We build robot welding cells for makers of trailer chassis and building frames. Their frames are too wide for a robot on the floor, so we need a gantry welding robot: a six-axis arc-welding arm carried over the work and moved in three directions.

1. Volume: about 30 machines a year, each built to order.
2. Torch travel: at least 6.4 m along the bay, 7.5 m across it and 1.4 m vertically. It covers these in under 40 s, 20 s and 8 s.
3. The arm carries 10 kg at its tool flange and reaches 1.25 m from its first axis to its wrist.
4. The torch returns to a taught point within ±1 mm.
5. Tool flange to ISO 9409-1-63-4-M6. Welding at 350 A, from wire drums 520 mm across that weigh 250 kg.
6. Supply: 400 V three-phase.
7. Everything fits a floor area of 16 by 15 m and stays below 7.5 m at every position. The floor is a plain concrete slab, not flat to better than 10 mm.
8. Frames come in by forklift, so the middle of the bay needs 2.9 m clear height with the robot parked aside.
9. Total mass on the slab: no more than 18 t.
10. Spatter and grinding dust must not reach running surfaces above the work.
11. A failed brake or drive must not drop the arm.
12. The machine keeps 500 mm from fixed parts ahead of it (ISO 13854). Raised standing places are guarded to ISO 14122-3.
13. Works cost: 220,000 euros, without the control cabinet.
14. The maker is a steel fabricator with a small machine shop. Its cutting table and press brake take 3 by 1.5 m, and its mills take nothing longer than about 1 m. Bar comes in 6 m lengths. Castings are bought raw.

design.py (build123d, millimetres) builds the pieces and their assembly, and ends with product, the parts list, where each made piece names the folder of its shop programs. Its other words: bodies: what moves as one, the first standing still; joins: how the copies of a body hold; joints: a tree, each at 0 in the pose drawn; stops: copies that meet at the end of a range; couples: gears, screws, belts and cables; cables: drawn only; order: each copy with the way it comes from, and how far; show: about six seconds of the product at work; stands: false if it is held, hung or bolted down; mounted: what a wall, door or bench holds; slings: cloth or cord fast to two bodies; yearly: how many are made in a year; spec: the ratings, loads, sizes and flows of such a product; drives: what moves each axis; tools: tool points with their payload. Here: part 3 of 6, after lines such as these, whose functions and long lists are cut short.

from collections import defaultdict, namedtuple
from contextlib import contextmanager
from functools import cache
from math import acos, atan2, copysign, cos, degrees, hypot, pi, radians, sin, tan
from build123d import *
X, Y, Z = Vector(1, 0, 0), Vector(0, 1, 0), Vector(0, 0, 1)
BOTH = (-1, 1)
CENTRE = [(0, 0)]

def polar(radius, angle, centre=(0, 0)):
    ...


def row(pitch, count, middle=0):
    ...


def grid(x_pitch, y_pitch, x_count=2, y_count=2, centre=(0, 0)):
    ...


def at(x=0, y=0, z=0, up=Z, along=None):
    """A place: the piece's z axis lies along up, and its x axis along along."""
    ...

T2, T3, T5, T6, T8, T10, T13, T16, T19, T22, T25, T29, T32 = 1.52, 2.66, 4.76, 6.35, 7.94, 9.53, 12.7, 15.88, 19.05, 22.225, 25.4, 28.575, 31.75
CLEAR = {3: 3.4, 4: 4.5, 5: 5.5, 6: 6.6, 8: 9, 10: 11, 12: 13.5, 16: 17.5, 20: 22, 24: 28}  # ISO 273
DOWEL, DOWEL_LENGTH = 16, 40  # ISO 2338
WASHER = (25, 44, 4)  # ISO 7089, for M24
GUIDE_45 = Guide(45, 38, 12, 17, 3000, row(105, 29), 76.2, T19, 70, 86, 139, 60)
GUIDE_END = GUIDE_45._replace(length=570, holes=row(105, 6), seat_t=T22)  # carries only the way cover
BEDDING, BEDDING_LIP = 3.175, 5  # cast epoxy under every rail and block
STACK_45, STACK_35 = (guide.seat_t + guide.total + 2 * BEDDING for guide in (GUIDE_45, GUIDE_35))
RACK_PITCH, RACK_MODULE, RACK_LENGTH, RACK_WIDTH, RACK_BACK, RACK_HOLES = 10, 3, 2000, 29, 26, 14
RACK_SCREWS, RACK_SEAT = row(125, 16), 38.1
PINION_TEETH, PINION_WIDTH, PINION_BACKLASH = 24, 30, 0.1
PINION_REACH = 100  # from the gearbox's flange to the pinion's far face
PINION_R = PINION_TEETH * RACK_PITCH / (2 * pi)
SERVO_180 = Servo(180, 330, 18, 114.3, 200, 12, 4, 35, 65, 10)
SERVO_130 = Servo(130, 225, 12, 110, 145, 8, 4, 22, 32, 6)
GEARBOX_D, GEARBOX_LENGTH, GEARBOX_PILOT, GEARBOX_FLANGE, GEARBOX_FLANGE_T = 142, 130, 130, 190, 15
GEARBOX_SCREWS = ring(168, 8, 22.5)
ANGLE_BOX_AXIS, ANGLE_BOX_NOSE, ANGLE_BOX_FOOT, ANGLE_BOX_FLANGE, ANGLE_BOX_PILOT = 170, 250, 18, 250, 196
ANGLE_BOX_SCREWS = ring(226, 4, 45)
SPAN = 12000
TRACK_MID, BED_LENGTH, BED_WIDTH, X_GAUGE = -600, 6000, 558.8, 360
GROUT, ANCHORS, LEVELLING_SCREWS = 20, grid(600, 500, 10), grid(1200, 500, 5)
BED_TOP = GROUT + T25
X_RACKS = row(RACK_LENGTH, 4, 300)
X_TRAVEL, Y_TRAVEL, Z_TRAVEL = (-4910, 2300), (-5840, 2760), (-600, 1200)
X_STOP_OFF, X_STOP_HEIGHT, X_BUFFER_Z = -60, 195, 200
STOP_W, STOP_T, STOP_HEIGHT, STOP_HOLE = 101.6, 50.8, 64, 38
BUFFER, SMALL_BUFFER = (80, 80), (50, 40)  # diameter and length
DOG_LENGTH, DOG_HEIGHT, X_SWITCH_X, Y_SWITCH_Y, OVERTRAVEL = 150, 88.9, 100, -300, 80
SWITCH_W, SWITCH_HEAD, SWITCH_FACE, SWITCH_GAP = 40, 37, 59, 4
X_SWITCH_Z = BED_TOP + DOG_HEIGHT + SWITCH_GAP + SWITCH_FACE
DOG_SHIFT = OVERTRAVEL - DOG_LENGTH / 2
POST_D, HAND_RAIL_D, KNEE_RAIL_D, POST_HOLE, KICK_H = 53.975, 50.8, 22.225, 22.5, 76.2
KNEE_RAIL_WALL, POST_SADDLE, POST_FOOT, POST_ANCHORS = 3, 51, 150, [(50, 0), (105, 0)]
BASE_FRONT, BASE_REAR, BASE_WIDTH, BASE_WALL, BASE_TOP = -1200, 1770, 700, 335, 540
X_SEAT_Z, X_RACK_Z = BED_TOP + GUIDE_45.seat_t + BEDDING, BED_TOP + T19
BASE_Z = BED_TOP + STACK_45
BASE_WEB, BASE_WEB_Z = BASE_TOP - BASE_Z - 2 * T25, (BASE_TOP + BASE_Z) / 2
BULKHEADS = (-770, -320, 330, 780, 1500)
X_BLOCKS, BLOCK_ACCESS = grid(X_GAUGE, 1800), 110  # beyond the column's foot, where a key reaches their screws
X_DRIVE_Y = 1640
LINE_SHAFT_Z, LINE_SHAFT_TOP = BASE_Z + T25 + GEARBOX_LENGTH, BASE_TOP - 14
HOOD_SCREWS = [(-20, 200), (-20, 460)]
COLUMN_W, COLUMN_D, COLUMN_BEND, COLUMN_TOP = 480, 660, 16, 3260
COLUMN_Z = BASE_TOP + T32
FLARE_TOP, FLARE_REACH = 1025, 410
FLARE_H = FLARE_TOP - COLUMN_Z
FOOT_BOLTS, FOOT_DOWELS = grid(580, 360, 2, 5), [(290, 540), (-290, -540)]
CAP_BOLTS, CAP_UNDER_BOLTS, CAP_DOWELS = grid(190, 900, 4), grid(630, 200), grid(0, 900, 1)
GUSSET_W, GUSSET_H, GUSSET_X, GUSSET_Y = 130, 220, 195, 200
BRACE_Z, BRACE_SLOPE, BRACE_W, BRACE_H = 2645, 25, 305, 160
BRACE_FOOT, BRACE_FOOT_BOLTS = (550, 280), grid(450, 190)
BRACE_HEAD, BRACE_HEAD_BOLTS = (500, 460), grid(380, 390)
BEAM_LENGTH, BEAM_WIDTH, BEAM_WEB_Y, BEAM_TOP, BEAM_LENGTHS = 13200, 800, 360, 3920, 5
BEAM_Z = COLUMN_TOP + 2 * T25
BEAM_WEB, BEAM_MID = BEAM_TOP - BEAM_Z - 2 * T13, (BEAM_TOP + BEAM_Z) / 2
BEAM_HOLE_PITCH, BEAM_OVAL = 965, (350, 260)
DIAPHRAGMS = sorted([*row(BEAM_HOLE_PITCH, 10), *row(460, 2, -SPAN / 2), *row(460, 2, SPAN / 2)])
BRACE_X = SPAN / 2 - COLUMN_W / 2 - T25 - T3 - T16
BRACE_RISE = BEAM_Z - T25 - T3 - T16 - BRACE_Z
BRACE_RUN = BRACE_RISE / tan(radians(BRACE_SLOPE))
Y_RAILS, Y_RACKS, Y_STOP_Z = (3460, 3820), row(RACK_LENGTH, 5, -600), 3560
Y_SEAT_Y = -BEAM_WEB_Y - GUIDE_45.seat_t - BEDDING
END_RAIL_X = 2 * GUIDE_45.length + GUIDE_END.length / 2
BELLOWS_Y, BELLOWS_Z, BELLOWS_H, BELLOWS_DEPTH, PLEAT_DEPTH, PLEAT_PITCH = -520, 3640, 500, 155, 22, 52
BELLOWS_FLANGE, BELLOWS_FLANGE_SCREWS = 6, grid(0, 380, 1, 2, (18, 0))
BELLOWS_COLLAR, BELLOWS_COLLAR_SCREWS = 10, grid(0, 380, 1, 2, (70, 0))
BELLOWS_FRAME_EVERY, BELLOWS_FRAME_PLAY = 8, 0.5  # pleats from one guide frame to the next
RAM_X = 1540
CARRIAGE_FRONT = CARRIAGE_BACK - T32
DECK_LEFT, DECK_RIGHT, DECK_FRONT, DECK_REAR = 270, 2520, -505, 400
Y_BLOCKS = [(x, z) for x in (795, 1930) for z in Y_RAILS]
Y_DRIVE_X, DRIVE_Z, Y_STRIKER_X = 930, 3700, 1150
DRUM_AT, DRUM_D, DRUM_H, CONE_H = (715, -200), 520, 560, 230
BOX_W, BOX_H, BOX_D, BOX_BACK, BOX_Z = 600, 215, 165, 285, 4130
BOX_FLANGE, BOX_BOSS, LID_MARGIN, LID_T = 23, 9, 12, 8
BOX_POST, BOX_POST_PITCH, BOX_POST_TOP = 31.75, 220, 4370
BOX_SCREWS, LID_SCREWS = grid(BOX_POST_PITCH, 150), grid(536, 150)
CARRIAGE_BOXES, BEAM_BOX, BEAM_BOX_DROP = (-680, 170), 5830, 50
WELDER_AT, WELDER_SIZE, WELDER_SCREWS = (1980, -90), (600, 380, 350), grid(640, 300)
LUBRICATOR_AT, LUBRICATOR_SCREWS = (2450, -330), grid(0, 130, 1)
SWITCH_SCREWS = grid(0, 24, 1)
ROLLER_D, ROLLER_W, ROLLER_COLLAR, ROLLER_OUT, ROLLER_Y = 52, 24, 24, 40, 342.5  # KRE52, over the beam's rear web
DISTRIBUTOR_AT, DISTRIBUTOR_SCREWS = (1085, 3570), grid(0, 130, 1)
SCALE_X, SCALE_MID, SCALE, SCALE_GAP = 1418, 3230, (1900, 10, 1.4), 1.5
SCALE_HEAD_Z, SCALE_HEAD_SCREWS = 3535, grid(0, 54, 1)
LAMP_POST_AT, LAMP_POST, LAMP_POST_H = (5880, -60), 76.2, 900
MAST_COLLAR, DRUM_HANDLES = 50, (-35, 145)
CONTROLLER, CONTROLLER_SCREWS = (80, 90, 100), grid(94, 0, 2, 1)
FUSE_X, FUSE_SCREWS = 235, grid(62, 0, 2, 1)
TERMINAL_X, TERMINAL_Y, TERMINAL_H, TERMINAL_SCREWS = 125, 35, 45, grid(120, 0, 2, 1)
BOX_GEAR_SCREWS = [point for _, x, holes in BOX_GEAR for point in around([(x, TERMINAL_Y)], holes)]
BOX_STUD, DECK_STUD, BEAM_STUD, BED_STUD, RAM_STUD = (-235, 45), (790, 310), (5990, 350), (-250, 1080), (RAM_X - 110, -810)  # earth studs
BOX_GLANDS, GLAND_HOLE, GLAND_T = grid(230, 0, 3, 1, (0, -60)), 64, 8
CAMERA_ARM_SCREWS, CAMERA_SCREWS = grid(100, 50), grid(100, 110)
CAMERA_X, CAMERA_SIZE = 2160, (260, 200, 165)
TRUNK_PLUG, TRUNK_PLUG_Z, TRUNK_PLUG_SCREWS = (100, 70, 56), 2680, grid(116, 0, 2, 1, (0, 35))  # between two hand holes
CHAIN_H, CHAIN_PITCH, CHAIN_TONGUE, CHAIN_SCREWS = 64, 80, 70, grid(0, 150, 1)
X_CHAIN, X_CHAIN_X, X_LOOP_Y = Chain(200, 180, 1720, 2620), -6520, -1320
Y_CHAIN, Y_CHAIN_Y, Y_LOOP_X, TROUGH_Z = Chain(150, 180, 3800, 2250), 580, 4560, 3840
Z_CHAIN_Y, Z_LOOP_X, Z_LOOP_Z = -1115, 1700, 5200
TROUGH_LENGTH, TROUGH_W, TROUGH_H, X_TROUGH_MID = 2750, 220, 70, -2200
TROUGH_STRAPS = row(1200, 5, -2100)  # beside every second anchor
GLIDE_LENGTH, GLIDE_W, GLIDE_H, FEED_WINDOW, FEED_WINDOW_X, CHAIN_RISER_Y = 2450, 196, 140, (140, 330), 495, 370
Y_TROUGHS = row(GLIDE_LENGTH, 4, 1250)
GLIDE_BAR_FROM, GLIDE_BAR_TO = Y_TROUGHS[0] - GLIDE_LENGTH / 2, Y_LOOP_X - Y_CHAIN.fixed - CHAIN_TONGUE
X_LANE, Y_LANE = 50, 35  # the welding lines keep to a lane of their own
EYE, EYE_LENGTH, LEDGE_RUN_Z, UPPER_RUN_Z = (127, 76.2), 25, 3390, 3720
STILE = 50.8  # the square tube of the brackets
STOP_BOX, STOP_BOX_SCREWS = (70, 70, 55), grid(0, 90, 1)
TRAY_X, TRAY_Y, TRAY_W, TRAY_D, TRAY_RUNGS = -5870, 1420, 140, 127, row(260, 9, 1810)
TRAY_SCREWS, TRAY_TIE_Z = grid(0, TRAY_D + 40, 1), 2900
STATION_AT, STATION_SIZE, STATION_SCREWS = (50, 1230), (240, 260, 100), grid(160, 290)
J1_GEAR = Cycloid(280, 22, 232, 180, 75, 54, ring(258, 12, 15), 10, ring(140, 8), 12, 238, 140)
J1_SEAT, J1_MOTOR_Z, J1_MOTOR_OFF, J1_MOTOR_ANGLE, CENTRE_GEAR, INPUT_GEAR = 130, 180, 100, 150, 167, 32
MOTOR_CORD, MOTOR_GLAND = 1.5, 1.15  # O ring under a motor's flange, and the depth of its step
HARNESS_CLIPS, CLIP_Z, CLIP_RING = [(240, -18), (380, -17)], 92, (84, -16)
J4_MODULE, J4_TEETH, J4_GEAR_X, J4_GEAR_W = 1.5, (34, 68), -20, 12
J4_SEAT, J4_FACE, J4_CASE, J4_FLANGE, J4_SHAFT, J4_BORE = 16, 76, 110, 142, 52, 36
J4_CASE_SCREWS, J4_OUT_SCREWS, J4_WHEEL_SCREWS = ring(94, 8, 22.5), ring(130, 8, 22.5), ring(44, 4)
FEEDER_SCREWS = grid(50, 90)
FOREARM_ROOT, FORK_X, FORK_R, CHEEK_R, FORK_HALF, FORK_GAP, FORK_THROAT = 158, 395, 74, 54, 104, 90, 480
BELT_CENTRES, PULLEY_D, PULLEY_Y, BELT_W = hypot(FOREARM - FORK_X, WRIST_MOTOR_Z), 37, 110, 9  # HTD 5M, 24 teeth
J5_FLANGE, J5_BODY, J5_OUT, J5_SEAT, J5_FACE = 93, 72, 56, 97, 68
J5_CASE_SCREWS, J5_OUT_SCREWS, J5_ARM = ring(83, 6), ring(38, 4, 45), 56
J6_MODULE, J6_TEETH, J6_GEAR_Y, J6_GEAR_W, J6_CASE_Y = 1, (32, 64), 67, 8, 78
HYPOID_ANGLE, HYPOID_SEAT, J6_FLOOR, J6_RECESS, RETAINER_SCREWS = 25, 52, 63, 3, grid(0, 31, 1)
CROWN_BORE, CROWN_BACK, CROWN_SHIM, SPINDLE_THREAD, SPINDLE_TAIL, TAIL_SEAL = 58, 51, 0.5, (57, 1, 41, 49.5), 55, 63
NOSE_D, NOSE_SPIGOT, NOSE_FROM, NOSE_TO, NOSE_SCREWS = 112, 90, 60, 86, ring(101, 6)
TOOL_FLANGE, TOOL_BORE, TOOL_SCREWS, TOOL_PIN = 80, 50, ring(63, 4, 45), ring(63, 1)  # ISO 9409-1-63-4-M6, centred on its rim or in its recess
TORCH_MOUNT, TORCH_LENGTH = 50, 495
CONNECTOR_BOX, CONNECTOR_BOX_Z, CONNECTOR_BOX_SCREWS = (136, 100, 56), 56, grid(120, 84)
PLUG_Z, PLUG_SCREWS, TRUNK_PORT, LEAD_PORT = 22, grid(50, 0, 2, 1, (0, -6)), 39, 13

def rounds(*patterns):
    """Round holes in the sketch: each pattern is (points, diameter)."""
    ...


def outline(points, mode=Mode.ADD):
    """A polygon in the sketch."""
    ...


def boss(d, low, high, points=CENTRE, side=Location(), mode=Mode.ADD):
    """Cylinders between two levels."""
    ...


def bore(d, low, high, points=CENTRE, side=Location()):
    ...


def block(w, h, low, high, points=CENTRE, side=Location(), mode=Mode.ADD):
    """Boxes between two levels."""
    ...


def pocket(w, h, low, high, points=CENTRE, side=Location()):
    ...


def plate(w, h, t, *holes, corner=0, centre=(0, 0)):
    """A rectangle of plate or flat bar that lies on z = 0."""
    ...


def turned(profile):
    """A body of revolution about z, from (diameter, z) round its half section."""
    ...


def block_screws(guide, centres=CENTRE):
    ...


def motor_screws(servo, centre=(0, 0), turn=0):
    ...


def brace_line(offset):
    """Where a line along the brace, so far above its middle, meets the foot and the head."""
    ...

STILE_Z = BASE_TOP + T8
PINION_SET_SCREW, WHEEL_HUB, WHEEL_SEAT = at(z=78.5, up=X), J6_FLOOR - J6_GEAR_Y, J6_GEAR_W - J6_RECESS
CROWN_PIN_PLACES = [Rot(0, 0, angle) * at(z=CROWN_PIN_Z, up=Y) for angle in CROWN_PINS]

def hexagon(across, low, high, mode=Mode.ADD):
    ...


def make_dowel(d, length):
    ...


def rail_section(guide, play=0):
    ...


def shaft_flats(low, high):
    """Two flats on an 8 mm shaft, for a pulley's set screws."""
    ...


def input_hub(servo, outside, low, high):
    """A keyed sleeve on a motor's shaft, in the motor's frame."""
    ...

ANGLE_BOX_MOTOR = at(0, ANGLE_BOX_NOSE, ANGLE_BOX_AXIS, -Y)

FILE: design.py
def make_centre_gear():
    return turned([(J1_GEAR.bore + 6, -36), (70.01, -36), (70.01, -26), (75, -26), (75, -24), (CENTRE_GEAR, -24), (CENTRE_GEAR, -14), (80, -14), (80, 11.9),
                   (70, 11.9), (70, 3.5), (J1_GEAR.bore + 6, 3.5)])


def make_input_gear():
    with BuildPart() as pinion:
        input_hub(SERVO_130, INPUT_GEAR, 8, SERVO_130.reach + 6)
        bore(CLEAR[5], 0, 50)
    return pinion.part


def make_roll_spline():
    with BuildPart() as spline:
        add(turned([(J4_SHAFT + 0.1, J4_SEAT), (J4_CASE - 1, J4_SEAT), (J4_CASE - 0.05, J4_SEAT + 0.5), (J4_CASE - 0.05, 55.9), (80.1, 55.9), (80.1, 23), (J4_SHAFT + 0.1, 23)]))
        bore(6, J4_SEAT, J4_SEAT + 12, J4_CASE_SCREWS)
    return spline.part


def make_roll_output():
    """Flexspline, crossed roller ring and the tube that guards the cables."""
    with BuildPart() as output:
        add(turned([(32, -43), (35, -43), (35, 62), (77, 62), (77, 24), (80, 24), (80, 56), (J4_FLANGE - 0.05, 56), (J4_FLANGE - 0.05, J4_FACE - 0.5), (J4_FLANGE - 1, J4_FACE), (32, J4_FACE)]))
        bore(CLEAR[5], 56, J4_FACE, J4_OUT_SCREWS)
    return output.part


def make_roll_wave():
    end = J4_GEAR_X + 9
    with BuildPart() as wave:
        add(turned([(J4_BORE, end), (J4_SHAFT - 0.04, end), (J4_SHAFT - 0.04, 26), (76.9, 26), (76.9, 38), (J4_SHAFT, 38), (J4_SHAFT, 61), (J4_BORE, 61)]))
        bore(3, end, end + 9, J4_WHEEL_SCREWS)
    return wave.part


def make_bend_spline():
    with BuildPart() as spline:
        add(turned([(J5_OUT + 0.06, 72), (J5_BODY - 1, 72), (J5_BODY - 0.05, 72.5), (J5_BODY - 0.05, J5_SEAT), (J5_FLANGE, J5_SEAT), (J5_FLANGE, FORK_HALF), (8.06, FORK_HALF), (8.06, 98),
                    (J5_OUT + 0.06, 98), (J5_OUT + 0.06, 82), (64, 82), (64, 76), (J5_OUT + 0.06, 76)]))
        bore(CLEAR[4], J5_SEAT, FORK_HALF, J5_CASE_SCREWS)
    return spline.part


def make_bend_output():
    with BuildPart() as output:
        boss(J5_OUT - 0.04, J5_FACE, 97)
        boss(63, 76.05, 81.95)
        bore(52, 82, 97)
        bore(6, J5_FACE, J5_FACE + 11, J5_OUT_SCREWS)
    return output.part


def make_bend_wave():
    with BuildPart() as wave:
        add(turned([(0, 88), (51.9, 88), (51.9, 97.9), (8, 97.9), (8, 128), (0, 128)]))
        shaft_flats(PULLEY_Y, 128)
    return wave.part


def make_turn_shaft():
    with BuildPart() as shaft:
        add(Pos(0, 0, J6_GEAR_Y) * make_dowel(8, 60))
        shaft_flats(PULLEY_Y, 128)
    return shaft.part


def make_hypoid_ring():
    """It slides on over the spindle's three pins, which drive it by its keyways."""
    front = NOSE_FROM - CROWN_SHIM
    with BuildPart() as crown:
        add(turned([(CROWN_BORE, CROWN_BACK), (66, CROWN_BACK), (66, 50), (86, 50), (86, 58), (65, 58), (65, front), (CROWN_BORE, front)]))
        for place in CROWN_PIN_PLACES:
            pocket(3.01, 12, 0, 31.4, side=place)
    return crown.part


def make_hypoid_pinion():
    end = J6_GEAR_Y + WHEEL_SEAT - 0.3
    with BuildPart() as pinion:
        add(turned([(0, 28), (10, 28), (12, 38), (12, 41), (11, 41), (11, HYPOID_SEAT), (8, HYPOID_SEAT), (8, end), (0, end)]))
        pocket(2, 2, 0, 9, side=J6_KEY)
        bore(3, end - 7, end)
    return pinion.part


def make_key():
    return plate(2, 2, 8)


J6_KEY = Pos(3.8, 0, J6_FLOOR + 0.5)


def make_pulley():
    with BuildPart() as pulley:
        add(turned([(8, 0), (22, 0), (22, 7), (42, 7), (42, 8), (PULLEY_D, 8), (PULLEY_D, 18), (42, 18), (42, 19), (8, 19)]))
        for side in PULLEY_SCREWS:
            bore(4, 2, 11, side=side)
    return pulley.part


PULLEY_SCREWS = at(z=3.5, up=X), at(z=3.5, up=Y, along=-X)


def make_belt():
    with BuildPart() as belt:
        with BuildSketch():
            SlotCenterToCenter(BELT_CENTRES, PULLEY_D + 4)
            SlotCenterToCenter(BELT_CENTRES, PULLEY_D, mode=Mode.SUBTRACT)
        extrude(amount=BELT_W)
    return belt.part


def make_buffer(size, stud):
    d, length = size
    return turned([(0, -20), (stud, -20), (stud, 0), (d, 0), (d, 0.4 * length), (0.88 * d, 0.5 * length), (d, 0.6 * length), (d, 0.9 * length), (0.8 * d, length), (0, length)])


def make_limit_switch():
    with BuildPart() as switch:
        block(30, SWITCH_W, 0, 12)
        block(2 * (SWITCH_FACE - SWITCH_HEAD), SWITCH_W, 0, SWITCH_W, [(SWITCH_HEAD, 0)])
        bore(CLEAR[5], 0, 12, SWITCH_SCREWS)
    return switch.part


def bellows_frame(inset):
    """A PVC frame in a fold; it hooks into the grooves of both rails, and clears rack and buffers."""
    base = Y_SEAT_Y - BELLOWS_Y
    with BuildSketch() as sketch:
        with Locations((base - 10, 0)):
            Rectangle(base - 10 - inset, BELLOWS_H - 2 * inset, align=(Align.MAX, Align.CENTER))
            Rectangle(40, 280, align=(Align.MAX, Align.CENTER), mode=Mode.SUBTRACT)
        for z in Y_RAILS:
            outline([(base - h, z - BELLOWS_Z + u) for u, h in rail_section(GUIDE_45, BELLOWS_FRAME_PLAY)], Mode.SUBTRACT)
    return sketch.sketch


def make_bellows(length, seams):
    """Pleats along z from the carriage on, the front toward -x; the far end is a cuff. Its lengths are joined at the seams."""
    # The pleats are drawn shallower than a cover of this stroke has them
    half, folds, cuff = BELLOWS_H / 2, 2 * round(length / PLEAT_PITCH) + 1, length - BELLOWS_COLLAR

    def section(inset, z):
        corners = [(BELLOWS_DEPTH, half - inset), (inset, half - inset), (inset, inset - half), (BELLOWS_DEPTH, inset - half)]
        inner = [(min(x + 2, BELLOWS_DEPTH), y - copysign(2, y)) for x, y in corners[::-1]]
        return Face(Wire.make_polygon([(x, y, z) for x, y in corners + inner]))

    with BuildPart() as bellows:
        levels = [BELLOWS_FLANGE + (cuff - BELLOWS_FLANGE) * k / folds for k in range(folds + 1)]
        loft([*(section(PLEAT_DEPTH * (k % 2), z) for k, z in enumerate(levels)), section(PLEAT_DEPTH, length)], ruled=True, clean=False)
        joints = [min(levels[1::2], key=lambda z: abs(z - seam)) for seam in seams]
        guides = [z for z in levels[BELLOWS_FRAME_EVERY + 1:-2:2 * BELLOWS_FRAME_EVERY] if z not in joints]
        for places, inset, t in ((guides, PLEAT_DEPTH + 0.5, 2), (joints, -2, 12)):
            extrude(Sketch([Pos(0, 0, z - t / 2) * bellows_frame(inset).face() for z in places]), amount=t, dir=Z, clean=False)
    return bellows.part


def make_bellows_flange():
    return plate(88, BELLOWS_H + 2, BELLOWS_FLANGE, (BELLOWS_FLANGE_SCREWS, 6), centre=(43, 0))


def make_bellows_collar():
    inset = PLEAT_DEPTH + 2
    return plate(BELLOWS_DEPTH - inset, BELLOWS_H - 2 * inset, BELLOWS_COLLAR, (BELLOWS_COLLAR_SCREWS, 6), centre=((BELLOWS_DEPTH + inset) / 2, 0))


def make_chain_run(chain, run, loop=1):
    """The fixed (-1) or the moving (1) run, of which loop has the bend. That lies about the origin, and both runs leave toward -x."""
    # The links roll round the bend; they are drawn as two stiff runs that slide past each other
    r, half, y, length = chain.radius, chain.width / 2, run * chain.radius, chain.fixed if run < 0 else chain.moving
    pins = [Pos(-x, y) for x in range(CHAIN_PITCH // 2, int(length) - 30, CHAIN_PITCH)] + [Rot(0, 0, -a) * Pos(0, r) for a in range(15, 180, 30)]

    def band(h):
        with BuildSketch() as sketch:
            with BuildLine():
                for edge in (r - h / 2, r + h / 2):
                    ThreePointArc((0, -edge), (edge, 0), (0, edge))
                Polyline((0, y - h / 2), (-length, y - h / 2), (-length, y + h / 2), (0, y + h / 2))
                Line((0, -y - h / 2), (0, -y + h / 2))
            make_face()
            split(bisect_by=Plane((0, loop * (CHAIN_H / 2 - r)), z_dir=Y * run))
        return sketch.sketch

    with BuildPart() as links:
        with BuildSketch():  # cross bars
            add(band(CHAIN_H))
            add(band(CHAIN_H - 12), mode=Mode.SUBTRACT)
            with Locations(*pins):
                Rectangle(CHAIN_PITCH / 3, CHAIN_H + 10, mode=Mode.SUBTRACT)
        extrude(amount=half - 10, both=True, clean=False)
        with BuildSketch(Plane.XY.offset(half - 10), Plane.XY.offset(-half)):  # side links with their hollow pins
            add(band(CHAIN_H))
            rounds((pins, 28))
        extrude(amount=10, dir=Z, clean=False)
        tongue = chain_end(length, y) * Pos(0, 0, T8)
        add(tongue * plate(CHAIN_TONGUE + 4, chain.width - 8, 4, (CHAIN_SCREWS, CLEAR[6]), centre=(2, 0)), clean=False)
    return links.part


def chain_end(length, y):
    """The place of the lug under a run's tongue."""
    return at(-length - CHAIN_TONGUE / 2, y - CHAIN_H / 2, 0, Y)

def make_wire_drum():
    with BuildPart() as drum:
        add(turned([(0, 0), (DRUM_D, 0), (DRUM_D, 25), (DRUM_D - 8, 28), (DRUM_D - 8, DRUM_H), (DRUM_D - 20, DRUM_H), (DRUM_D - 20, DRUM_H - 60), (300, DRUM_H - 60), (300, 10), (0, 10)]))
        for angle in DRUM_HANDLES:  # a lifting ring hangs from a riveted plate
            block(30, 50, -2, 14, side=(wall := Rot(0, 0, angle) * at(DRUM_D / 2 - 4, 0, DRUM_H - 63, X)))
            with Locations(wall * Pos(0, -42, 7)):
                Torus(45, 5)
    return drum.part


def make_drum_hood():
    with BuildPart() as hood:
        add(turned([(DRUM_D - 8, -25), (DRUM_D + 10, -25), (DRUM_D + 10, 8), (DRUM_D - 30, 10), (70, CONE_H), (44, CONE_H), (44, CONE_H + 50), (52, CONE_H + 52), (52, CONE_H + 90),
                    (30, CONE_H + 92), (30, CONE_H + 120), (14, CONE_H + 120), (14, CONE_H - 4), (68, CONE_H - 4), (DRUM_D - 32, 6), (DRUM_D - 32, 0), (DRUM_D - 8, 0)]))
    return hood.part


def make_roller_stud():
    """Its eccentric collar sets the roller on the beam; drawn concentric"""
    collar = ROLLER_COLLAR - 0.03
    return turned([(0, -41), (20, -41), (20, -18), (collar, -18), (collar, 0), (36, 0), (36, 0.7), (30, 0.7), (30, ROLLER_W + 0.9), (36, ROLLER_W + 0.9), (36, ROLLER_W + 1.6), (0, ROLLER_W + 1.6)])


def make_roller_nut():
    with BuildPart() as nut:
        hexagon(30, 0, 10)
        bore(20, 0, 10)
    return nut.part


def make_scale_head():
    with BuildPart() as head:
        block(20, 68, 0, 8)
        block(16, 36, 8, STACK_35 - SCALE[2] - SCALE_GAP)
        bore(CLEAR[5], 0, 8, SCALE_HEAD_SCREWS)
    return head.part


def make_distributor():
    with BuildPart() as distributor:
        block(40, 146, 0, 8)
        block(40, 112, 8, 45)
        boss(22, 20, 110, grid(84, 0, 2, 1, (0, 28)), at(up=X))  # metering valves
        bore(CLEAR[5], 0, 8, DISTRIBUTOR_SCREWS)
    return distributor.part


def make_status_lamp():
    return turned([(0, -9), (12, -9), (12, 0), (70, 0), (70, 50), (66, 52), (66, 190), (50, 200), (0, 200)])


def make_welder():
    w, d, h = WELDER_SIZE
    with BuildPart() as welder:
        block(w, d, 0, h)
        chamfer(welder.edges().filter_by(Axis.Z), 30)
        block(w + 70, d - 40, 0, 4)
        pocket(w / 2.5, 12, d / 2 - 4, d / 2, grid(w / 2.2, 28, 2, 8, (0, h / 2)), at(up=-Y))  # louvres
        with Locations(at(w / 2 - 60, 60 - d / 2, h + 22, Y)):
            Torus(26, 7)  # lifting eye
        boss(36, w / 2, w / 2 + 25, grid(120, 0, 2, 1, (0, 90)), at(up=X))  # welding sockets
        bore(CLEAR[8], 0, 4, WELDER_SCREWS)
    return welder.part


def make_lubricator():
    with BuildPart() as pump:
        block(100, 155, 0, 4)
        block(110, 100, 4, 120)
        add(turned([(0, 120), (96, 120), (96, 140), (86, 140), (86, 280), (96, 280), (96, 300), (0, 305)]))
        boss(44, 50, 70, [(0, 80)], at(up=-Y))  # gauge
        bore(CLEAR[8], 0, 4, LUBRICATOR_SCREWS)
    return pump.part


def make_junction_box():
    """Seam-welded all round; its four fixing screws have sealing washers, which are left out"""
    with BuildPart() as box:
        block(BOX_W, BOX_H, 0, BOX_D)
        fillet(box.edges().filter_by(Axis.Z), 3)
        pocket(BOX_W - 2 * T2, BOX_H - 2 * T2, T2, BOX_D - T2)
        pocket(BOX_W - 2 * BOX_FLANGE, BOX_H - 2 * BOX_FLANGE, T2, BOX_D)
        block(24, 24, BOX_D - 13, BOX_D, LID_SCREWS)
        bore(6, BOX_D - 11, BOX_D, LID_SCREWS)
        boss(12, T2, BOX_BOSS, BOX_GEAR_SCREWS)
        bore(4, T2, BOX_BOSS, BOX_GEAR_SCREWS)
        bore(CLEAR[8], 0, T2, BOX_SCREWS)
        bore(GLAND_HOLE, 0, T2, BOX_GLANDS)
    return box.part


def make_box_lid():
    """Its rim carries the gasket."""
    with BuildPart() as lid:
        block(BOX_W - 2 * LID_MARGIN, BOX_H - 2 * LID_MARGIN, 0, LID_T)
        fillet(lid.edges().filter_by(Axis.Z), 4)
        pocket(BOX_W - 2 * BOX_FLANGE, BOX_H - 2 * BOX_FLANGE, 0, LID_T - T2)
        block(24, 24, 0, LID_T - T2, LID_SCREWS)
        bore(CLEAR[6], 0, LID_T, LID_SCREWS)
    return lid.part


def din_foot(holes):
    block(2 * holes[1][0] + 14, 35, 0, 2)
    bore(CLEAR[4], 0, 2, holes)


def make_terminal_strip():
    with BuildPart() as strip:
        din_foot(TERMINAL_SCREWS)
        block(9, 50, 2, TERMINAL_H - BOX_BOSS, grid(10, 0, 10, 1))
    return strip.part


def make_fuse_block():
    with BuildPart() as fuses:
        din_foot(FUSE_SCREWS)
        block(5.5, 50, 2, TERMINAL_H - BOX_BOSS, grid(6, 0, 8, 1))
    return fuses.part


def make_safety_controller():
    w, h, depth = CONTROLLER
    with BuildPart() as controller:
        din_foot(CONTROLLER_SCREWS)
        block(w, h, 2, depth)
        pocket(w, 30, depth - 20, depth, grid(0, h, 1))  # terminal ledges
    return controller.part


def make_stop_box():
    w, h, depth = STOP_BOX
    with BuildPart() as box:
        block(w, h, 0, depth)
        fillet(box.edges().filter_by(Axis.Z), 6)
        block(30, h + 36, 0, 4)
        bore(22, depth - 40, depth)
        bore(CLEAR[5], 0, 4, STOP_BOX_SCREWS)
    return box.part


def make_return_junction():
    with BuildPart() as junction:
        block(90, 140, 0, 62)
        chamfer(junction.edges().filter_by(Axis.Z), 8)
        boss(36, 70, 100, [(0, T3 + CHAIN_H / 2)], at(up=-Y))  # welding plug
    return junction.part


def make_trunk_socket():
    w, h, depth = TRUNK_PLUG
    with BuildPart() as socket:
        block(w, h, 0, depth, [(0, h / 2)])
        block(w + 30, 24, 0, 8, [(0, h / 2)])
        bore(CLEAR[5], 0, 8, TRUNK_PLUG_SCREWS)
    return socket.part


def make_trunk_plug():
    w, h, depth = TRUNK_PLUG
    with BuildPart() as plug:
        block(w, h, 2, depth, [(0, -h / 2)])
        block(w - 20, 40, depth, depth + 4)  # locking lever
    return plug.part


def make_floor_connector():
    with BuildPart() as box:
        block(240, 200, 0, 62)
        chamfer(box.edges().filter_by(Axis.Z), 10)
        block(3 * X_LANE + 6, 52, 100, 120, [(0, T3 + CHAIN_H / 2)], at(up=-Y))  # plug hood
        boss(48, 120, 130, [(x, T3 + CHAIN_H / 2) for x in (-X_LANE, X_LANE)], at(up=-Y))  # glands
        boss(30, 120, 130, [(0, T3 + CHAIN_H / 2)], at(up=-Y))
        block(200, 280, 0, 4)
        bore(CLEAR[10], 0, 4, grid(176, 250))
    return box.part


def make_gland(name, hole=GLAND_HOLE, t=T2):
    """A split rubber insert, tight in its hole, with a bore that grips each cable which passes it."""
    home = PLACES[name][0].inverse()
    stations = [((home * Pos(*point)).position, line["d"]) for line in CABLES for _, point, _ in line["through"]]
    with BuildPart() as gland:
        add(turned([(0, -GLAND_T), (hole + 8, -GLAND_T), (hole + 8, 0), (hole + 0.4, 0), (hole + 0.4, t), (hole + 2, t), (hole - 2, t + 3), (0, t + 3)]))
        for point, d in stations:
            if abs(point.Z + GLAND_T) < 1 and hypot(point.X, point.Y) < hole / 2:
                bore(d, -GLAND_T, t + 3, [(point.X, point.Y)])
    return gland.part


def make_blanking_plug():
    """Its lip springs out under the plate."""
    hole = BLOCK_ACCESS
    return turned([(0, 0), (hole - 6, 0), (hole - 6, -T25 - 5), (hole - 2, -T25 - 5), (hole + 3, -T25), (hole, -T25), (hole, 0), (hole + 6, 0), (hole + 4, 2), (0, 2)])


def make_spindle_liner():
    seat = TOOL_BORE + 0.2  # as sold, before pressing in
    return turned([(45, -2), (58, -2), (58, 0), (seat, 0), (seat, 46), (seat - 1.5, 48), (45, 48)])


def make_earth_stud():
    with BuildPart() as earth:
        boss(6, 0, 20)
        boss(16, 0, 2)
        for level in (2, 10):
            hexagon(10, level, level + 5)
    return earth.part


def make_tube_plug():
    ribs = KNEE_RAIL_D - 2 * KNEE_RAIL_WALL + 0.05
    return turned([(0, -12), (ribs - 1, -12), (ribs, -10), (ribs, 0), (KNEE_RAIL_D, 0), (KNEE_RAIL_D - 2, 2), (0, 2)])


def make_plug_block():
    with BuildPart() as plugs:
        block(102, 34, 0, 22, [(0, PLUG_Z + 5 - CONNECTOR_BOX_Z)])
        block(64, 16, 0, 3, [(0, PLUG_SCREWS[0][1])])
        bore(CLEAR[4], 0, 3, PLUG_SCREWS)
    return plugs.part


def make_station():
    w, h, d = STATION_SIZE
    with BuildPart() as station:
        block(w, h, 0, d)
        fillet(station.edges().filter_by(Axis.Z), 8)
        block(w - 40, h + 56, 0, 4)
        pocket(w - 50, h / 2, d - 4, d, [(0, 40)])  # screen
        boss(22, d, d + 8, grid(40, 0, 3, 1, (-40, -80)))  # start, reset, overtravel release key
        bore(22, d - 40, d, [(60, -80)])
        bore(CLEAR[8], 0, 4, STATION_SCREWS)
    return station.part


def make_stop_button():
    return turned([(0, -40), (22, -40), (22, 0), (30, 0), (30, 16), (40, 18), (40, 28), (28, 33), (0, 34)])


def make_camera():
    w, d, h = CAMERA_SIZE
    with BuildPart() as camera:
        block(w, d, -h, 0)
        fillet(camera.edges().filter_by(Axis.X), 8)
        pocket(w - 60, 90, -h, 4 - h)  # window
        pocket(80, 70, d / 2 - 15, d / 2, [(70, 45 - h)], at(up=-Y))  # socket panel
        boss(18, d / 2 - 15, d / 2 + 6, grid(38, 32, centre=(70, 45 - h)), at(up=-Y))
        boss(10, d / 2, d / 2 + 3, grid(0, 46, 1, 2, (-5, -50)), at(up=-Y))  # screw heads
        block(30, d / 2, -h, -h / 2, [(w / 2 + 15, d / 4)])  # side pod
        bore(6, -12, 0, CAMERA_SCREWS)
    return camera.part


def make_camera_lens():
    return turned([(0, 0), (64, 0), (64, 12), (50, 14), (50, 50), (40, 50), (40, 44), (0, 44)])


def make_flap_cylinder():
    return turned([(0, 0), (20, 0), (20, 25), (46, 28), (46, 130), (24, 134), (24, 150), (0, 150)])


def make_air_regulator():
    with BuildPart() as regulator:
        boss(14, 0, 110, side=at(up=-X))
        block(80, 40, -18, 18, [(-85, 0)])
        boss(34, -70, 0, grid(42, 0, 2, 1, (-85, 0)))  # filter bowls
        boss(34, 0, 36, [(-64, 0)], at(up=-Y))  # gauge
    return regulator.part


def make_wire_feeder():
    with BuildPart() as feeder:
        block(72, 112, 0, 8)
        with BuildSketch(Plane.XY.offset(8)):
            RectangleRounded(76, 70, 8)
        extrude(amount=170)
        boss(66, 0, 72, side=at(z=110, up=-X))  # disc motor
        boss(20, 178, 200)  # conduit coupling
        bore(J4_BORE, 0, 30)
        pocket(80, 24, 0, 24)
        bore(CLEAR[6], 0, 8, FEEDER_SCREWS)
    return feeder.part


def make_torch_mount():
    """Its rim and pin hole fit the ISO 9409-1 flange."""
    with BuildPart() as mount:
        add(turned([(30, 0), (TOOL_FLANGE, 0), (TOOL_FLANGE, -4), (92, -4), (92, 0), (112, 0), (118, 3), (118, TORCH_MOUNT - 3), (112, TORCH_MOUNT), (30, TORCH_MOUNT)]))
        bore(CLEAR[6], 0, TORCH_MOUNT, TOOL_SCREWS)
        bore(11, 9, TORCH_MOUNT, TOOL_SCREWS)
        bore(6.02, 0, 7, TOOL_PIN)
    return mount.part


def make_torch_boot():
    return turned([(0, -20), (30, -20), (30, 0), (108, 0), (104, 10), (66, 38), (0, 38)])


def make_torch_neck():
    tip = TORCH_LENGTH - TORCH_MOUNT
    return turned([(0, 38), (46, 38), (42, 80), (24, 90), (24, tip - 55), (32, tip - 53), (32, tip - 42), (0, tip - 42)])


def make_torch_nozzle():
    tip = TORCH_LENGTH - TORCH_MOUNT
    return turned([(0, tip - 42), (22, tip - 42), (22, tip - 25), (16, tip - 10), (13, tip - 10), (16, tip - 30), (7, tip - 30), (5, tip - 10), (1.2, tip - 10), (1.2, tip), (0, tip)])


def make_harness_clip():
    with BuildPart() as clip:
        block(20, CLIP_RING[0], 0, 4, [(0, CLIP_RING[0] / 2 - 10)])
        boss(54, -10, 10, [CLIP_RING], at(up=X))
        bore(48, -10, 10, [CLIP_RING], at(up=X))
        bore(CLEAR[6], 0, 4)
    return clip.part


WORK_AT, WORK_SIZE, WORK_TOP = (2750, -2560), (2900, 3200), 610


def make_work_frame():
    """The frame being welded, on its trestles."""
    w, d = WORK_SIZE
    with BuildPart() as work:
        block(w, 50, WORK_TOP - 50, WORK_TOP, grid(0, d - 50, 1))
        block(50, d, WORK_TOP - 50, WORK_TOP, grid((w - 50) / 4, 0, 5, 1))
        block(w + 340, 100, WORK_TOP - 150, WORK_TOP - 50, grid(0, d - 500, 1))
        block(100, 100, 0, WORK_TOP - 150, grid(w, d - 500))
    return work.part


def make_toggle_clamp():
    """It stands on a trestle, and its arm presses on the section at +x."""
    with BuildPart() as clamp:
        block(130, 90, 0, 12)
        with BuildSketch(Plane.XZ):
            outline([(-45, 12), (45, 12), (45, 62), (135, 62), (135, 84), (10, 84), (0, 105), (-45, 105)])
        extrude(amount=22, both=True)
        boss(26, 50, 100, [(115, 0)])
    return clamp.part


def make_clamp_handle():
    with BuildPart() as handle:
        with BuildSketch(Plane.XZ):
            outline([(0, 105), (-8, 126), (-170, 168), (-178, 142), (-45, 105)])
        extrude(amount=12, both=True)
    return handle.part


# ======== Where each copy goes, in the order of assembly ========
# Cap screws are class 12.9, bolts 8.8; all that ride on the machine go in with medium thread locker.

PLACES, BODIES, JOINS, JOINTS, COUPLES = defaultdict(list), defaultdict(list), [], [], []
BENCH = {"frame": Location(), "body": "tracks", "steps": []}


def spot(x=0, y=0, z=0, frame=None):
    return [round(v, 4) for v in ((frame or BENCH["frame"]) * Pos(x, y, z)).position]


def heading(way, frame=None):
    frame = frame or BENCH["frame"]
    return [round(v, 7) for v in (frame * Pos(way)).position - frame.position]


@contextmanager
def within(place=Location(), body=None):
    """What follows is placed from here, and moves with this body."""
    before = dict(BENCH)
    BENCH.update(frame=BENCH["frame"] * place, body=body or BENCH["body"])
    yield BENCH["frame"]
    BENCH.update(before)


def step(names, *moves):
    """One step of the order; the moves lead from the place outward."""
    way = {"path": [heading(m) for m in moves]} if moves[1:] else {"from": heading(moves[0].normalized()), "travel": round(moves[0].length)}
    BENCH["steps"].append({"put": names, **way})


@contextmanager
def aside(name, *moves):
    """What follows is built aside, and then brought in as one."""
    outer, BENCH["steps"] = BENCH["steps"], []
    yield
    outer.append({"group": name, "steps": BENCH["steps"]})
    BENCH["steps"] = outer
    step(["@" + name], *moves)


def copy_of(name, place, body=None):
    PLACES[name].append(BENCH["frame"] * place)
    BODIES[body or BENCH["body"]].append(copy := f"{name}-{len(PLACES[name])}")
    return copy


def join(copy, **kinds):
    JOINS.extend([copy, other, kind] for kind, others in kinds.items() for other in ([others] if isinstance(others, str) else others))


def put(name, place, *moves, body=None, **joins):
    step([copy := copy_of(name, place, body)], *(moves or [Z * 200]))
    join(copy, **joins)
    return copy


def put_unit(parts, place, *moves):
    """The parts of one bought unit, each with its body."""
    step(names := [copy_of(name, place, body) for name, body in parts.items()], *moves)
    return names


def pour(name, place, onto):
    """Resin or grout that sets where it lies."""
    BENCH["steps"].append({"put": [copy := copy_of(name, place)], "in_place": "poured"})
    join(copy, glue=onto)
    return copy


def screws(name, points, level, side=Location(), travel=None, then=None, body=None):
    """Screws whose heads bear at a level of a side; then gives each its way on, where the straight one is shut."""
    way = Vector(heading(Z, side)) * (travel or float(name.rpartition("x")[2]) + 5)
    names = [copy_of(name, side * Pos(x, y, level), body) for x, y in points]
    if then:
        for copy, point in zip(names, points):
            step([copy], way, Vector(heading(then(*point), side)))
    else:
        step(names, way)
    return names


def axis(name, moves, place, kind="hinge", on=None, **more):
    """A joint along the z axis of a place."""
    frame = BENCH["frame"] * place
    JOINTS.append({"name": name, "type": kind, "on": on or BENCH["body"], "moves": moves, "at": spot(frame=frame), "axis": heading(Z, frame), **more})


def geared(follows, drive, ratio, between, **more):
    COUPLES.append({"follows": follows, "drive": drive, "ratio": ratio, "between": list(between), **more})


MOTORS, FLIP = {}, at(up=-Z)
Motor = namedtuple("Motor", "stator rotor body frame servo")


def put_motor(name, servo, place, screw, on_shaft=None):
    """A servo with brake and encoder; on_shaft fits the gear that goes with it into a reducer's grease."""
    size, rotor_body, fitted = f"Servo {servo.frame}", f"{name} rotor", None
    parts = {f"{size} stator": None, f"{size} rotor": rotor_body, f"{size} brake": None, f"{size} encoder": None}
    with within(place) as frame:
        if on_shaft:
            put(f"{size} O ring", Pos(0, 0, MOTOR_GLAND / 2), Z * -80)
            with aside(f"{name} motor", Z * -150):
                stator, rotor, *_ = put_unit(parts, Location(), Z * 100)
                with within(body=rotor_body):
                    fitted = on_shaft()
        else:
            stator, rotor, *_ = put_unit(parts, Location(), Z * -150)
        screws(screw, motor_screws(servo), 0, Pos(0, 0, -servo.flange) * at(up=-Z, along=Y))
        axis(rotor_body, rotor_body, Location())
        MOTORS[name] = Motor(stator, rotor, BENCH["body"], frame, servo)
    return fitted


def drawn(holes, every):
    # Each hole of a rail or rack has its screw; only every second or fourth is drawn
    return [x for k, x in enumerate(holes) if min(k, len(holes) - 1 - k) % every == 0]


def put_rail(name, guide, screw, place, seat=None, every=2):
    with within(place):
        if seat:
            pour(f"{name} bedding", Pos(0, 0, -BEDDING), seat)
        put(name, Location())
        screws(screw, [(x, 0) for x in drawn(guide.holes, every)], guide.height - guide.sink, travel=60)


def put_portal_bolts(name, points, level, side=Location(), then=None):
    screws("Washer 24", points, level, side, travel=20, then=then)
    screws(name, points, level + WASHER[2], side, then=then)


def put_rack(place, every=2):
    """The play of its screws in their holes sets the mesh."""
    with within(place):
        rack = put("Rack", Location())
        screws("Cap screw M8x35", [(x, -RACK_HOLES) for x in drawn(RACK_SCREWS, every)], RACK_WIDTH - 9, travel=60)
    return rack


def put_pinion():
    """On a shaft along z; the pinion's outer face is the origin."""
    pinion = put("Pinion", Pos(0, 0, -PINION_WIDTH))
    put("End washer", Location())
    screws("Bolt M12x25", CENTRE, 6)
    return pinion


def put_gearbox(name, joint, place, input_body, rack, sense, ratio, turn=0):
    """The pinion is clamped on the gearbox's output, whose taper roller bearings take the tooth force and the helix's thrust."""
    with within(place):
        with aside(f"{name} gearbox", Z * (-520 if joint == "X" else -200)):
            parts = [copy_of("Gearbox case", Location()), copy_of("Gearbox output", Location(), f"{name} pinion"),
                     copy_of("Gearbox input", rear := Pos(0, 0, -GEARBOX_LENGTH) * Rot(0, 0, turn), input_body)]
            step(parts, Z * 100)
            with within(Pos(0, 0, PINION_REACH), f"{name} pinion"):
                pinion = put_pinion()
        screws("Cap screw M10x35", GEARBOX_SCREWS, GEARBOX_FLANGE_T, FLIP, travel=420 if joint == "X" else None)
        axis(f"{name} pinion", f"{name} pinion", Location())
    geared(f"{name} pinion", joint, sense * PINION_TURN, (pinion, rack), unit=True)
    geared(input_body, f"{name} pinion", ratio, (parts[2], parts[1]), unit=True)
    return place * rear


def put_rack_drive(name, place, rack, sense, ratio, turn):
    put_motor(name, SERVO_130, put_gearbox(name, name, place, f"{name} rotor", rack, sense, ratio, turn), "Cap screw M8x25")


def put_chain(name, chain, place, way):
    with within(place):
        put_unit({f"{name} {run} run": body for run, body in zip(("fixed", "moving"), CHAIN_BODIES[name])}, Location(), way)
        for length, y, body in zip((chain.fixed, chain.moving), (-chain.radius, chain.radius), CHAIN_BODIES[name]):
            screws("Button screw M6x10", CHAIN_SCREWS, T8 + 4, chain_end(length, y), body=body)


def put_stop_box(place, post):
    with within(place):
        put("Stop box plate", at(z=-T8, along=Y), Z * 60, weld=post)
        step([copy_of("Stop box", Location()), copy_of("Stop box button", Pos(0, 0, STOP_BOX[2]))], Z * 60)
        screws("Cap screw M5x10", STOP_BOX_SCREWS, 4)


PINION_TURN = 360 / (PINION_TEETH * RACK_PITCH)  # degrees a millimetre
STOPS, SLINGS, MOUNTED, TRACK, LEGS = [], [], [], {}, {}
SIDES = {"left": -1, "right": 1}
CHAIN_BODIES = {"X chain": ("tracks", "portal"), "Y chain": ("portal", "carriage"), "Z chain": ("carriage", "ram")}
X_LOOP = at(X_CHAIN_X, X_LOOP_Y, T3 + CHAIN_H / 2 + X_CHAIN.radius, -X, -Y)
Y_LOOP = at(Y_LOOP_X, Y_CHAIN_Y, TROUGH_Z + T3 + CHAIN_H / 2 + Y_CHAIN.radius, -Y)
Z_LOOP = at(Z_LOOP_X, Z_CHAIN_Y, Z_LOOP_Z, -Y, Z)


def fixed_lug(loop, chain):
    return loop * chain_end(chain.fixed, -chain.radius)


def moving_lug(loop, chain):
    return loop * chain_end(chain.moving, chain.radius)


# ---- Tracks; the right one is set to the span that is measured on the finished beam
for hand, s in SIDES.items():
    with within(Pos(s * SPAN / 2, 0)):
        beds, seats = [], {}
        for y in row(BED_LENGTH, 2, TRACK_MID):
            with aside(f"{hand} bed at {y:.0f}", Z * 200), within(at(0, y, GROUT, along=Y)):
                beds.append(put("Bed plate", Location(), weld=beds))
                screws("Bolt M16x50", LEVELLING_SCREWS, 50 - GROUT)
            for x in row(X_GAUGE, 2):
                seats[x, y > TRACK_MID] = put("Rail seat", at(x, y, BED_TOP, along=Y), weld=beds[-1])
        for y in X_RACKS:
            put("Track rack seat", at(PINION_R + RACK_HOLES, y, BED_TOP, along=Y), weld=beds[y > TRACK_MID])
        ends = [(way, face + travel + way * BUFFER[1]) for way, face, travel in zip(BOTH, (BASE_FRONT, BASE_REAR), X_TRAVEL)]
        for (way, y), travel, bed in zip(ends, X_TRAVEL, beds):
            put("Track stop", at(X_STOP_OFF, y, BED_TOP, Y * way, Z), weld=bed)
            put("Switch dog", at(X_SWITCH_X - T29 / 2, BASE_FRONT - SWITCH_W / 2 + travel - way * DOG_SHIFT, BED_TOP, X), weld=bed)
        put("Earth stud", Pos(*BED_STUD, BED_TOP), weld=beds[1])
        if hand == "left":
            with within(Pos(SPAN / 2, 0)):
                troughs = []
                for y in row(TROUGH_LENGTH, 2, X_TROUGH_MID + TROUGH_LENGTH / 2):
                    troughs.append(put("Chain trough", at(X_CHAIN_X, y, 0, -Y), weld=troughs))
                for y in TROUGH_STRAPS:
                    put("Trough strap", Pos((X_CHAIN_X + (TROUGH_W - SPAN - BED_WIDTH) / 2) / 2, y, GROUT + 10), weld=[troughs[y > X_TROUGH_MID], beds[y > TRACK_MID]])
                put("Chain lug", fixed_lug(X_LOOP, X_CHAIN), weld=troughs[1])
        for y, bed in zip(row(BED_LENGTH, 2, TRACK_MID), beds):
            MOUNTED.append(pour("Grout", at(0, y, along=Y), bed))
            # The resin holds each stud in the concrete, and its nut clamps the bed; joined here to the bed alone
            join(bed, glue=screws("Anchor", ANCHORS, BED_TOP, at(0, y, along=Y), travel=200))
        for x, y in grid(X_GAUGE, GUIDE_45.length, 2, 4, (0, TRACK_MID)):
            put_rail("Rail 45", GUIDE_45, "Cap screw M12x40", at(x, y, X_SEAT_Z, along=Y), seats[x, y > TRACK_MID], every=4)
        racks = [put_rack(at(PINION_R, y, X_RACK_Z, along=Y)) for y in X_RACKS]
        TRACK[hand] = racks[2], [put("Track buffer", at(X_STOP_OFF, y, X_BUFFER_Z, Y * -way), Y * -way * 60) for way, y in ends]
FLOOR_CONNECTOR = Pos(X_CHAIN_X, 900)
MOUNTED.append(put("Floor connector", FLOOR_CONNECTOR))
RETURN_JUNCTION = FLOOR_CONNECTOR * Pos(180, 0)
MOUNTED.append(put("Welding return junction", RETURN_JUNCTION))

# ---- Bases with the X drives, and columns
axis("X", "portal", at(z=BASE_Z, up=Y), "slide", range=X_TRAVEL)
for hand, s in SIDES.items():
    with within(Pos(s * SPAN / 2, 0), "portal"):
        drive, shaft_body = f"X {hand}", f"X {hand} shaft"
        for x, y in sorted(X_BLOCKS, key=lambda p: p[1]):
            put("Guide block 45", at(x, y, X_SEAT_Z, along=Y), Y * (TRACK_MID + BED_LENGTH + 200 - y))
        with aside(f"{hand} base", Z * 600):
            sole = put("Base sole", Pos(0, 0, BASE_Z))
            walls = [put("Base side", at(x, 0, BASE_WEB_Z, X), weld=sole) for x in (-BASE_WALL, BASE_WALL - T13)]
            heads = [put("Bulkhead", at(0, y, BASE_WEB_Z, -Y), Z * 400, weld=[sole, *walls]) for y in (BASE_FRONT + T13, *BULKHEADS, BASE_REAR)]
            top = put("Base top", Pos(0, 0, BASE_TOP - T25), weld=[*walls, heads[0], heads[-1]])
            if hand == "left":
                lug = Pos(SPAN / 2, 0) * moving_lug(X_LOOP, X_CHAIN)
                bracket = put("Trough bracket", at(-BASE_WALL, lug.position.Y, lug.position.Z - STILE / 2, -X), X * -100, weld=walls[0])
                put("Chain lug", lug, weld=bracket)
            for x, y in X_BLOCKS:
                pour("Block bedding 45", at(x, y, BASE_Z - BEDDING, along=Y), sole)
        screws("Cap screw M12x45", block_screws(GUIDE_45, X_BLOCKS), BASE_Z + T25, travel=500)
        for x, y in X_BLOCKS:
            put("Blanking plug", Pos(x, y, BASE_TOP), Z * 45)
        STOPS += [{"joint": "X", "at": end, "between": [head, buffer]} for end, head, buffer in zip(X_TRAVEL, (heads[0], heads[-1]), TRACK[hand][1])]
        put_gearbox(drive, "X", at(0, X_DRIVE_Y, BASE_Z + T25, -Z), shaft_body, TRACK[hand][0], 1, 30)
        put("Line shaft", Pos(0, X_DRIVE_Y, LINE_SHAFT_Z), Z * 320, body=shaft_body)
        with within(Pos(0, X_DRIVE_Y, BASE_TOP)):
            step(parts := [copy_of("Angle gearbox case", Location()), copy_of("Angle gearbox output", Pos(0, 0, LINE_SHAFT_TOP - BASE_TOP), shaft_body),
                           copy_of("Angle gearbox input", ANGLE_BOX_MOTOR, f"{drive} rotor")], Z * 200)
            screws("Cap screw M12x40", ANGLE_BOX_SCREWS, ANGLE_BOX_FOOT)
            axis(shaft_body, shaft_body, FLIP)
            put_motor(drive, SERVO_180, ANGLE_BOX_MOTOR, "Cap screw M12x35")
        geared(f"{drive} rotor", shaft_body, 1, (parts[2], parts[1]), unit=True)
        with within(at(X_SWITCH_X, BASE_FRONT, X_SWITCH_Z, -Y, -Z)):
            put("Limit switch", Location())
            screws("Cap screw M5x20", SWITCH_SCREWS, 12)
        for end, way in ((BASE_FRONT, -1), (BASE_REAR, 1)):
            with within(at(0, end, 0, X * way, Y * way)):
                with aside(f"{hand} hood at {end}", X * 120):
                    roof = put("Hood top", Pos(0, 0, -BASE_WALL))
                    for z in (-BASE_WALL - T3, BASE_WALL):
                        put("Hood side", Pos(0, 0, z), Z * z, weld=roof)
                screws("Button screw M8x12", HOOD_SCREWS, BASE_WALL + T3)
                screws("Button screw M8x12", [(u, -z) for u, z in HOOD_SCREWS], BASE_WALL + T3, FLIP)
        with aside(f"{hand} column", Z * 400):
            foot = put("Column foot", Pos(0, 0, BASE_TOP))
            shells = [put("Station column shell" if s > 0 else "Column shell", Pos(0, 0, COLUMN_Z), weld=foot)]
            shells.append(put("Column shell" if s > 0 else "Mirrored column shell", at(z=COLUMN_Z, along=-X), Y * 300, weld=[foot, *shells]))
            cap = put("Column cap", Pos(0, 0, COLUMN_TOP), weld=shells)
            for way, shell in zip(BOTH, shells):
                with within(at(0, way * COLUMN_D / 2, COLUMN_Z, X * way, Y * way)):
                    flat = COLUMN_W / 2 - COLUMN_BEND - T10
                    cheeks = [put("Flare side", Pos(0, 0, z), X * 100 + Y * 100, weld=[foot, shell]) for z in (-flat, flat - T13)]
                    put("Flare face", at(FLARE_REACH / 2, FLARE_H / 2, 0, Vector(FLARE_H, FLARE_REACH), Vector(FLARE_REACH, -FLARE_H)), X * 100 + Y * 100, weld=cheeks)
                for side in BOTH:
                    put("Cap gusset", at(side * GUSSET_X, way * COLUMN_D / 2, COLUMN_TOP, X * way, Y * way) * Pos(0, 0, -T16 / 2), Y * way * 200, weld=[cap, shell])
                    put("Cap gusset", at(side * COLUMN_W / 2, way * GUSSET_Y, COLUMN_TOP, Y * -side, X * side) * Pos(0, 0, -T16 / 2), X * side * 200, weld=[cap, shell])
            for z in (1900, 2800) * (s > 0):
                put("Cable eye", Pos(0, (COLUMN_D + EYE[1]) / 2, z), Y * 100, weld=shells[1])
            put("Brace foot pad", at(-s * COLUMN_W / 2, 0, BRACE_Z, X * -s), X * -s * 100, weld=shells)
        put_portal_bolts("Bolt M24x60", FOOT_BOLTS, COLUMN_Z)
        LEGS[hand] = top, cap

# ---- Beam, knee braces and tray
with within(body="portal"):
    with aside("beam", Z * 500):
        sole_length, soles = 3 * BEAM_HOLE_PITCH, []
        soles.append(put("Beam end sole", at(-1.5 * sole_length, 0, BEAM_Z, along=-X)))
        for x in row(sole_length, 3, -sole_length / 2):
            soles.append(put("Beam sole", Pos(x, 0, BEAM_Z), weld=soles[-1]))
        soles.append(put("Beam end sole", Pos(1.5 * sole_length, 0, BEAM_Z), weld=soles[-1]))
        lengths = row(BEAM_LENGTH / BEAM_LENGTHS, BEAM_LENGTHS)
        sole_at = lambda x: soles[round(x / sole_length) + 2]
        length_at = lambda x: round(x * BEAM_LENGTHS / BEAM_LENGTH) + 2
        fronts, rears, tops, seats = [], [], [], {}
        for webs, y in ((fronts, T10 - BEAM_WEB_Y), (rears, BEAM_WEB_Y)):
            for x in lengths:
                webs.append(put("Beam web", at(x, y, BEAM_MID, -Y), Z * 700, weld=[sole_at(x), *webs[-1:]]))
        for x in DIAPHRAGMS:
            put("Diaphragm", at(x + T8, 0, BEAM_MID, X), Z * 700, weld=[fronts[length_at(x)], rears[length_at(x)]])
        for x, front, rear in zip(lengths, fronts, rears):
            tops.append(put("Beam top", Pos(x, 0, BEAM_TOP - T13), weld=[front, rear, *tops[-1:]]))
        y_stops = [Y_STRIKER_X + travel + s * (STOP_T / 2 + SMALL_BUFFER[1]) for s, travel in zip(BOTH, Y_TRAVEL)]
        for s, k, stop_x, travel in zip(BOTH, (0, -1), y_stops, Y_TRAVEL):
            put("Beam end", at(s * (BEAM_LENGTH + T10) / 2 - T10 / 2, 0, BEAM_MID, X), X * s * 100, weld=[soles[k], tops[k]])
            put("Beam pad", Pos(s * SPAN / 2, 0, BEAM_Z - T25), Z * -100, weld=soles[k])
            put("Brace head pad", Pos(s * (BRACE_X - BRACE_RUN), 0, BEAM_Z - T25), Z * -100, weld=soles[k])
            for z in Y_RAILS:
                seats[z, s > 0] = put("Rail seat", at(s * GUIDE_45.length, -BEAM_WEB_Y, z, -Y), Y * -100, weld=fronts[2::s])
                put("End rail seat", at(s * END_RAIL_X, -BEAM_WEB_Y, z, -Y), Y * -100, weld=fronts[k])
            put("Stop block", at(stop_x, -BEAM_WEB_Y, Y_STOP_Z, X * s, -Y), Y * -100, weld=fronts[length_at(stop_x)])
            put("Beam dog", Pos(dog_x := DECK_RIGHT + SWITCH_W / 2 + travel - s * DOG_SHIFT, Y_SWITCH_Y, BEAM_TOP), weld=tops[length_at(dog_x)])
        for x in Y_RACKS:
            put("Rack seat", at(x, -BEAM_WEB_Y, DRIVE_Z - PINION_R - RACK_HOLES, -Y), Y * -100, weld=fronts[length_at(x)])
        glides = []
        for k, middle in enumerate(Y_TROUGHS):
            brackets = [put("Trough bracket", at(x, BEAM_WEB_Y, TROUGH_Z - STILE / 2, Y), Y * 100, weld=rears[length_at(x)]) for x in row(800, 3, middle)]
            glides.append(put("Feed trough" if k == 1 else "Glide trough", at(middle, Y_CHAIN_Y, TROUGH_Z, X), weld=brackets))
        for y in row(GLIDE_W - 2 * T3 - T32, 2, Y_CHAIN_Y):
            put("Glide bar", Pos((GLIDE_BAR_FROM + GLIDE_BAR_TO) / 2, y, TROUGH_Z + T3 + CHAIN_H - T6 - 0.5), weld=glides[:2])
        put("Chain lug", fixed_lug(Y_LOOP, Y_CHAIN), weld=glides[1])
        lamp_post = put("Lamp post", Pos(*LAMP_POST_AT, BEAM_TOP), weld=tops[-1])
        put("Lamp post cap", Pos(*LAMP_POST_AT, BEAM_TOP + LAMP_POST_H), weld=lamp_post)
        put("Status lamp", LAMP := Pos(*LAMP_POST_AT, BEAM_TOP + LAMP_POST_H + T10))
        for x in row(BOX_POST_PITCH, 2, BEAM_BOX):
            put("Long box post", at(x, BOX_BACK, BEAM_TOP, Y, Z), weld=tops[-1])
        put("Earth stud", Pos(*BEAM_STUD, BEAM_TOP), weld=tops[-1])
        for x, z in grid(BEAM_HOLE_PITCH, 0, 12, 1, (0, LEDGE_RUN_Z)) + grid(BEAM_HOLE_PITCH, 0, 5, 1, (2900, UPPER_RUN_Z)):
            put("Cable eye", at(x, BEAM_WEB_Y + EYE[1] / 2, z, X, Z), Y * 100, weld=rears[length_at(x)])
        for x, z in [(x, z) for z in Y_RAILS for x in row(GUIDE_45.length, 4)]:
            put_rail("Rail 45", GUIDE_45, "Cap screw M12x40", at(x, Y_SEAT_Y, z, -Y), seats[z, x > 0])
        y_racks = [put_rack(at(x, -BEAM_WEB_Y - T25, DRIVE_Z - PINION_R, -Y)) for x in Y_RACKS]
        y_buffers = [put("Buffer", at(x, -BEAM_WEB_Y - STOP_HOLE, Y_STOP_Z, X * -s), X * -s * 60) for s, x in zip(BOTH, y_stops)]
        for x, z in Y_BLOCKS:
            put("Guide block 45", at(x, Y_SEAT_Y, z, -Y), X * (SPAN / 2 + 200 - x), Y * -200, body="carriage")
        for x, z in [(s * END_RAIL_X, z) for z in Y_RAILS for s in BOTH]:
            put_rail("End rail", GUIDE_END, "Cap screw M12x40", at(x, Y_SEAT_Y, z, -Y))
    for hand, s in SIDES.items():
        with within(Pos(s * SPAN / 2, 0)):
            put_portal_bolts("Bolt M24x60", CAP_BOLTS, BEAM_Z, then=lambda x, y: Y * y)
            put_portal_bolts("Bolt M24x50", CAP_UNDER_BOLTS, -COLUMN_TOP, FLIP, then=lambda x, y: X * x)
            for points, level, plate_copy, way in zip((FOOT_DOWELS, CAP_DOWELS), (BASE_TOP, COLUMN_TOP + T25), LEGS[hand], (Z, -Z)):
                for x, y in points:
                    put("Dowel", Pos(x, y, level - DOWEL_LENGTH / 2), way * 80, press=plate_copy)
        with within(at(s * BRACE_X, 0, BRACE_Z, Y * s, X * -s)):
            foot_place, head_place = at(up=X, along=Z), at(BRACE_RUN, BRACE_RISE, 0, -Y)
            with aside(f"{hand} brace", Z * 900):
                ends = [put("Brace foot", foot_place * Pos(0, 0, -T16))]
                cheeks = [put("Brace side", Pos(0, 0, z), X * 100, weld=ends) for z in (-BRACE_W / 2, BRACE_W / 2 - T8)]
                slope = Vector(polar(1, BRACE_SLOPE))
                for name, level in (("Brace top", BRACE_H / 2), ("Brace bottom", T8 - BRACE_H / 2)):
                    put(name, at(*brace_line(level)[0], 0, slope.cross(Z), slope), slope * 2000, weld=cheeks)
                put("Brace head", head_place * Pos(0, 0, -T16), Y * 100, weld=cheeks)
            put("Brace foot shim", foot_place * Pos(0, 0, -T16 - T3), Z * 900)
            put("Brace head shim", head_place * Pos(0, 0, -T16 - T3), Z * 900)
            screws("Bolt M20x40", BRACE_FOOT_BOLTS, 0, foot_place, then=lambda x, y: X * 2 * x)
            screws("Bolt M20x40", BRACE_HEAD_BOLTS, 0, head_place)
    with within(Pos(TRAY_X, TRAY_Y)):
        with aside("cable tray", X * 500):
            foot = put("Tray foot", Pos(0, 0, BASE_TOP))
            sides = [put("Tray side", at(s * TRAY_W / 2, 0, STILE_Z, along=Y * s), X * s * 100, weld=foot) for s in BOTH]
            for z in TRAY_RUNGS:
                put("Tray rung", at(0, 2 * T5 - TRAY_D / 2, z, -Y), Z * (BEAM_TOP + 50 - z), weld=sides)
        screws("Cap screw M12x25", TRAY_SCREWS, STILE_Z)
    put("Tray tie", at(TRAY_X - (TRAY_W + STILE) / 2, COLUMN_D / 2, TRAY_TIE_Z, Y), X * -100, weld=[sides[0], "Mirrored column shell-1"])
    axis("Y", "carriage", at(RAM_X, Y_SEAT_Y, BELLOWS_Z, X), "slide", range=Y_TRAVEL)

# ---- Carriage
CARRIAGE_FACE = at(0, CARRIAGE_FRONT, 0, -Y)
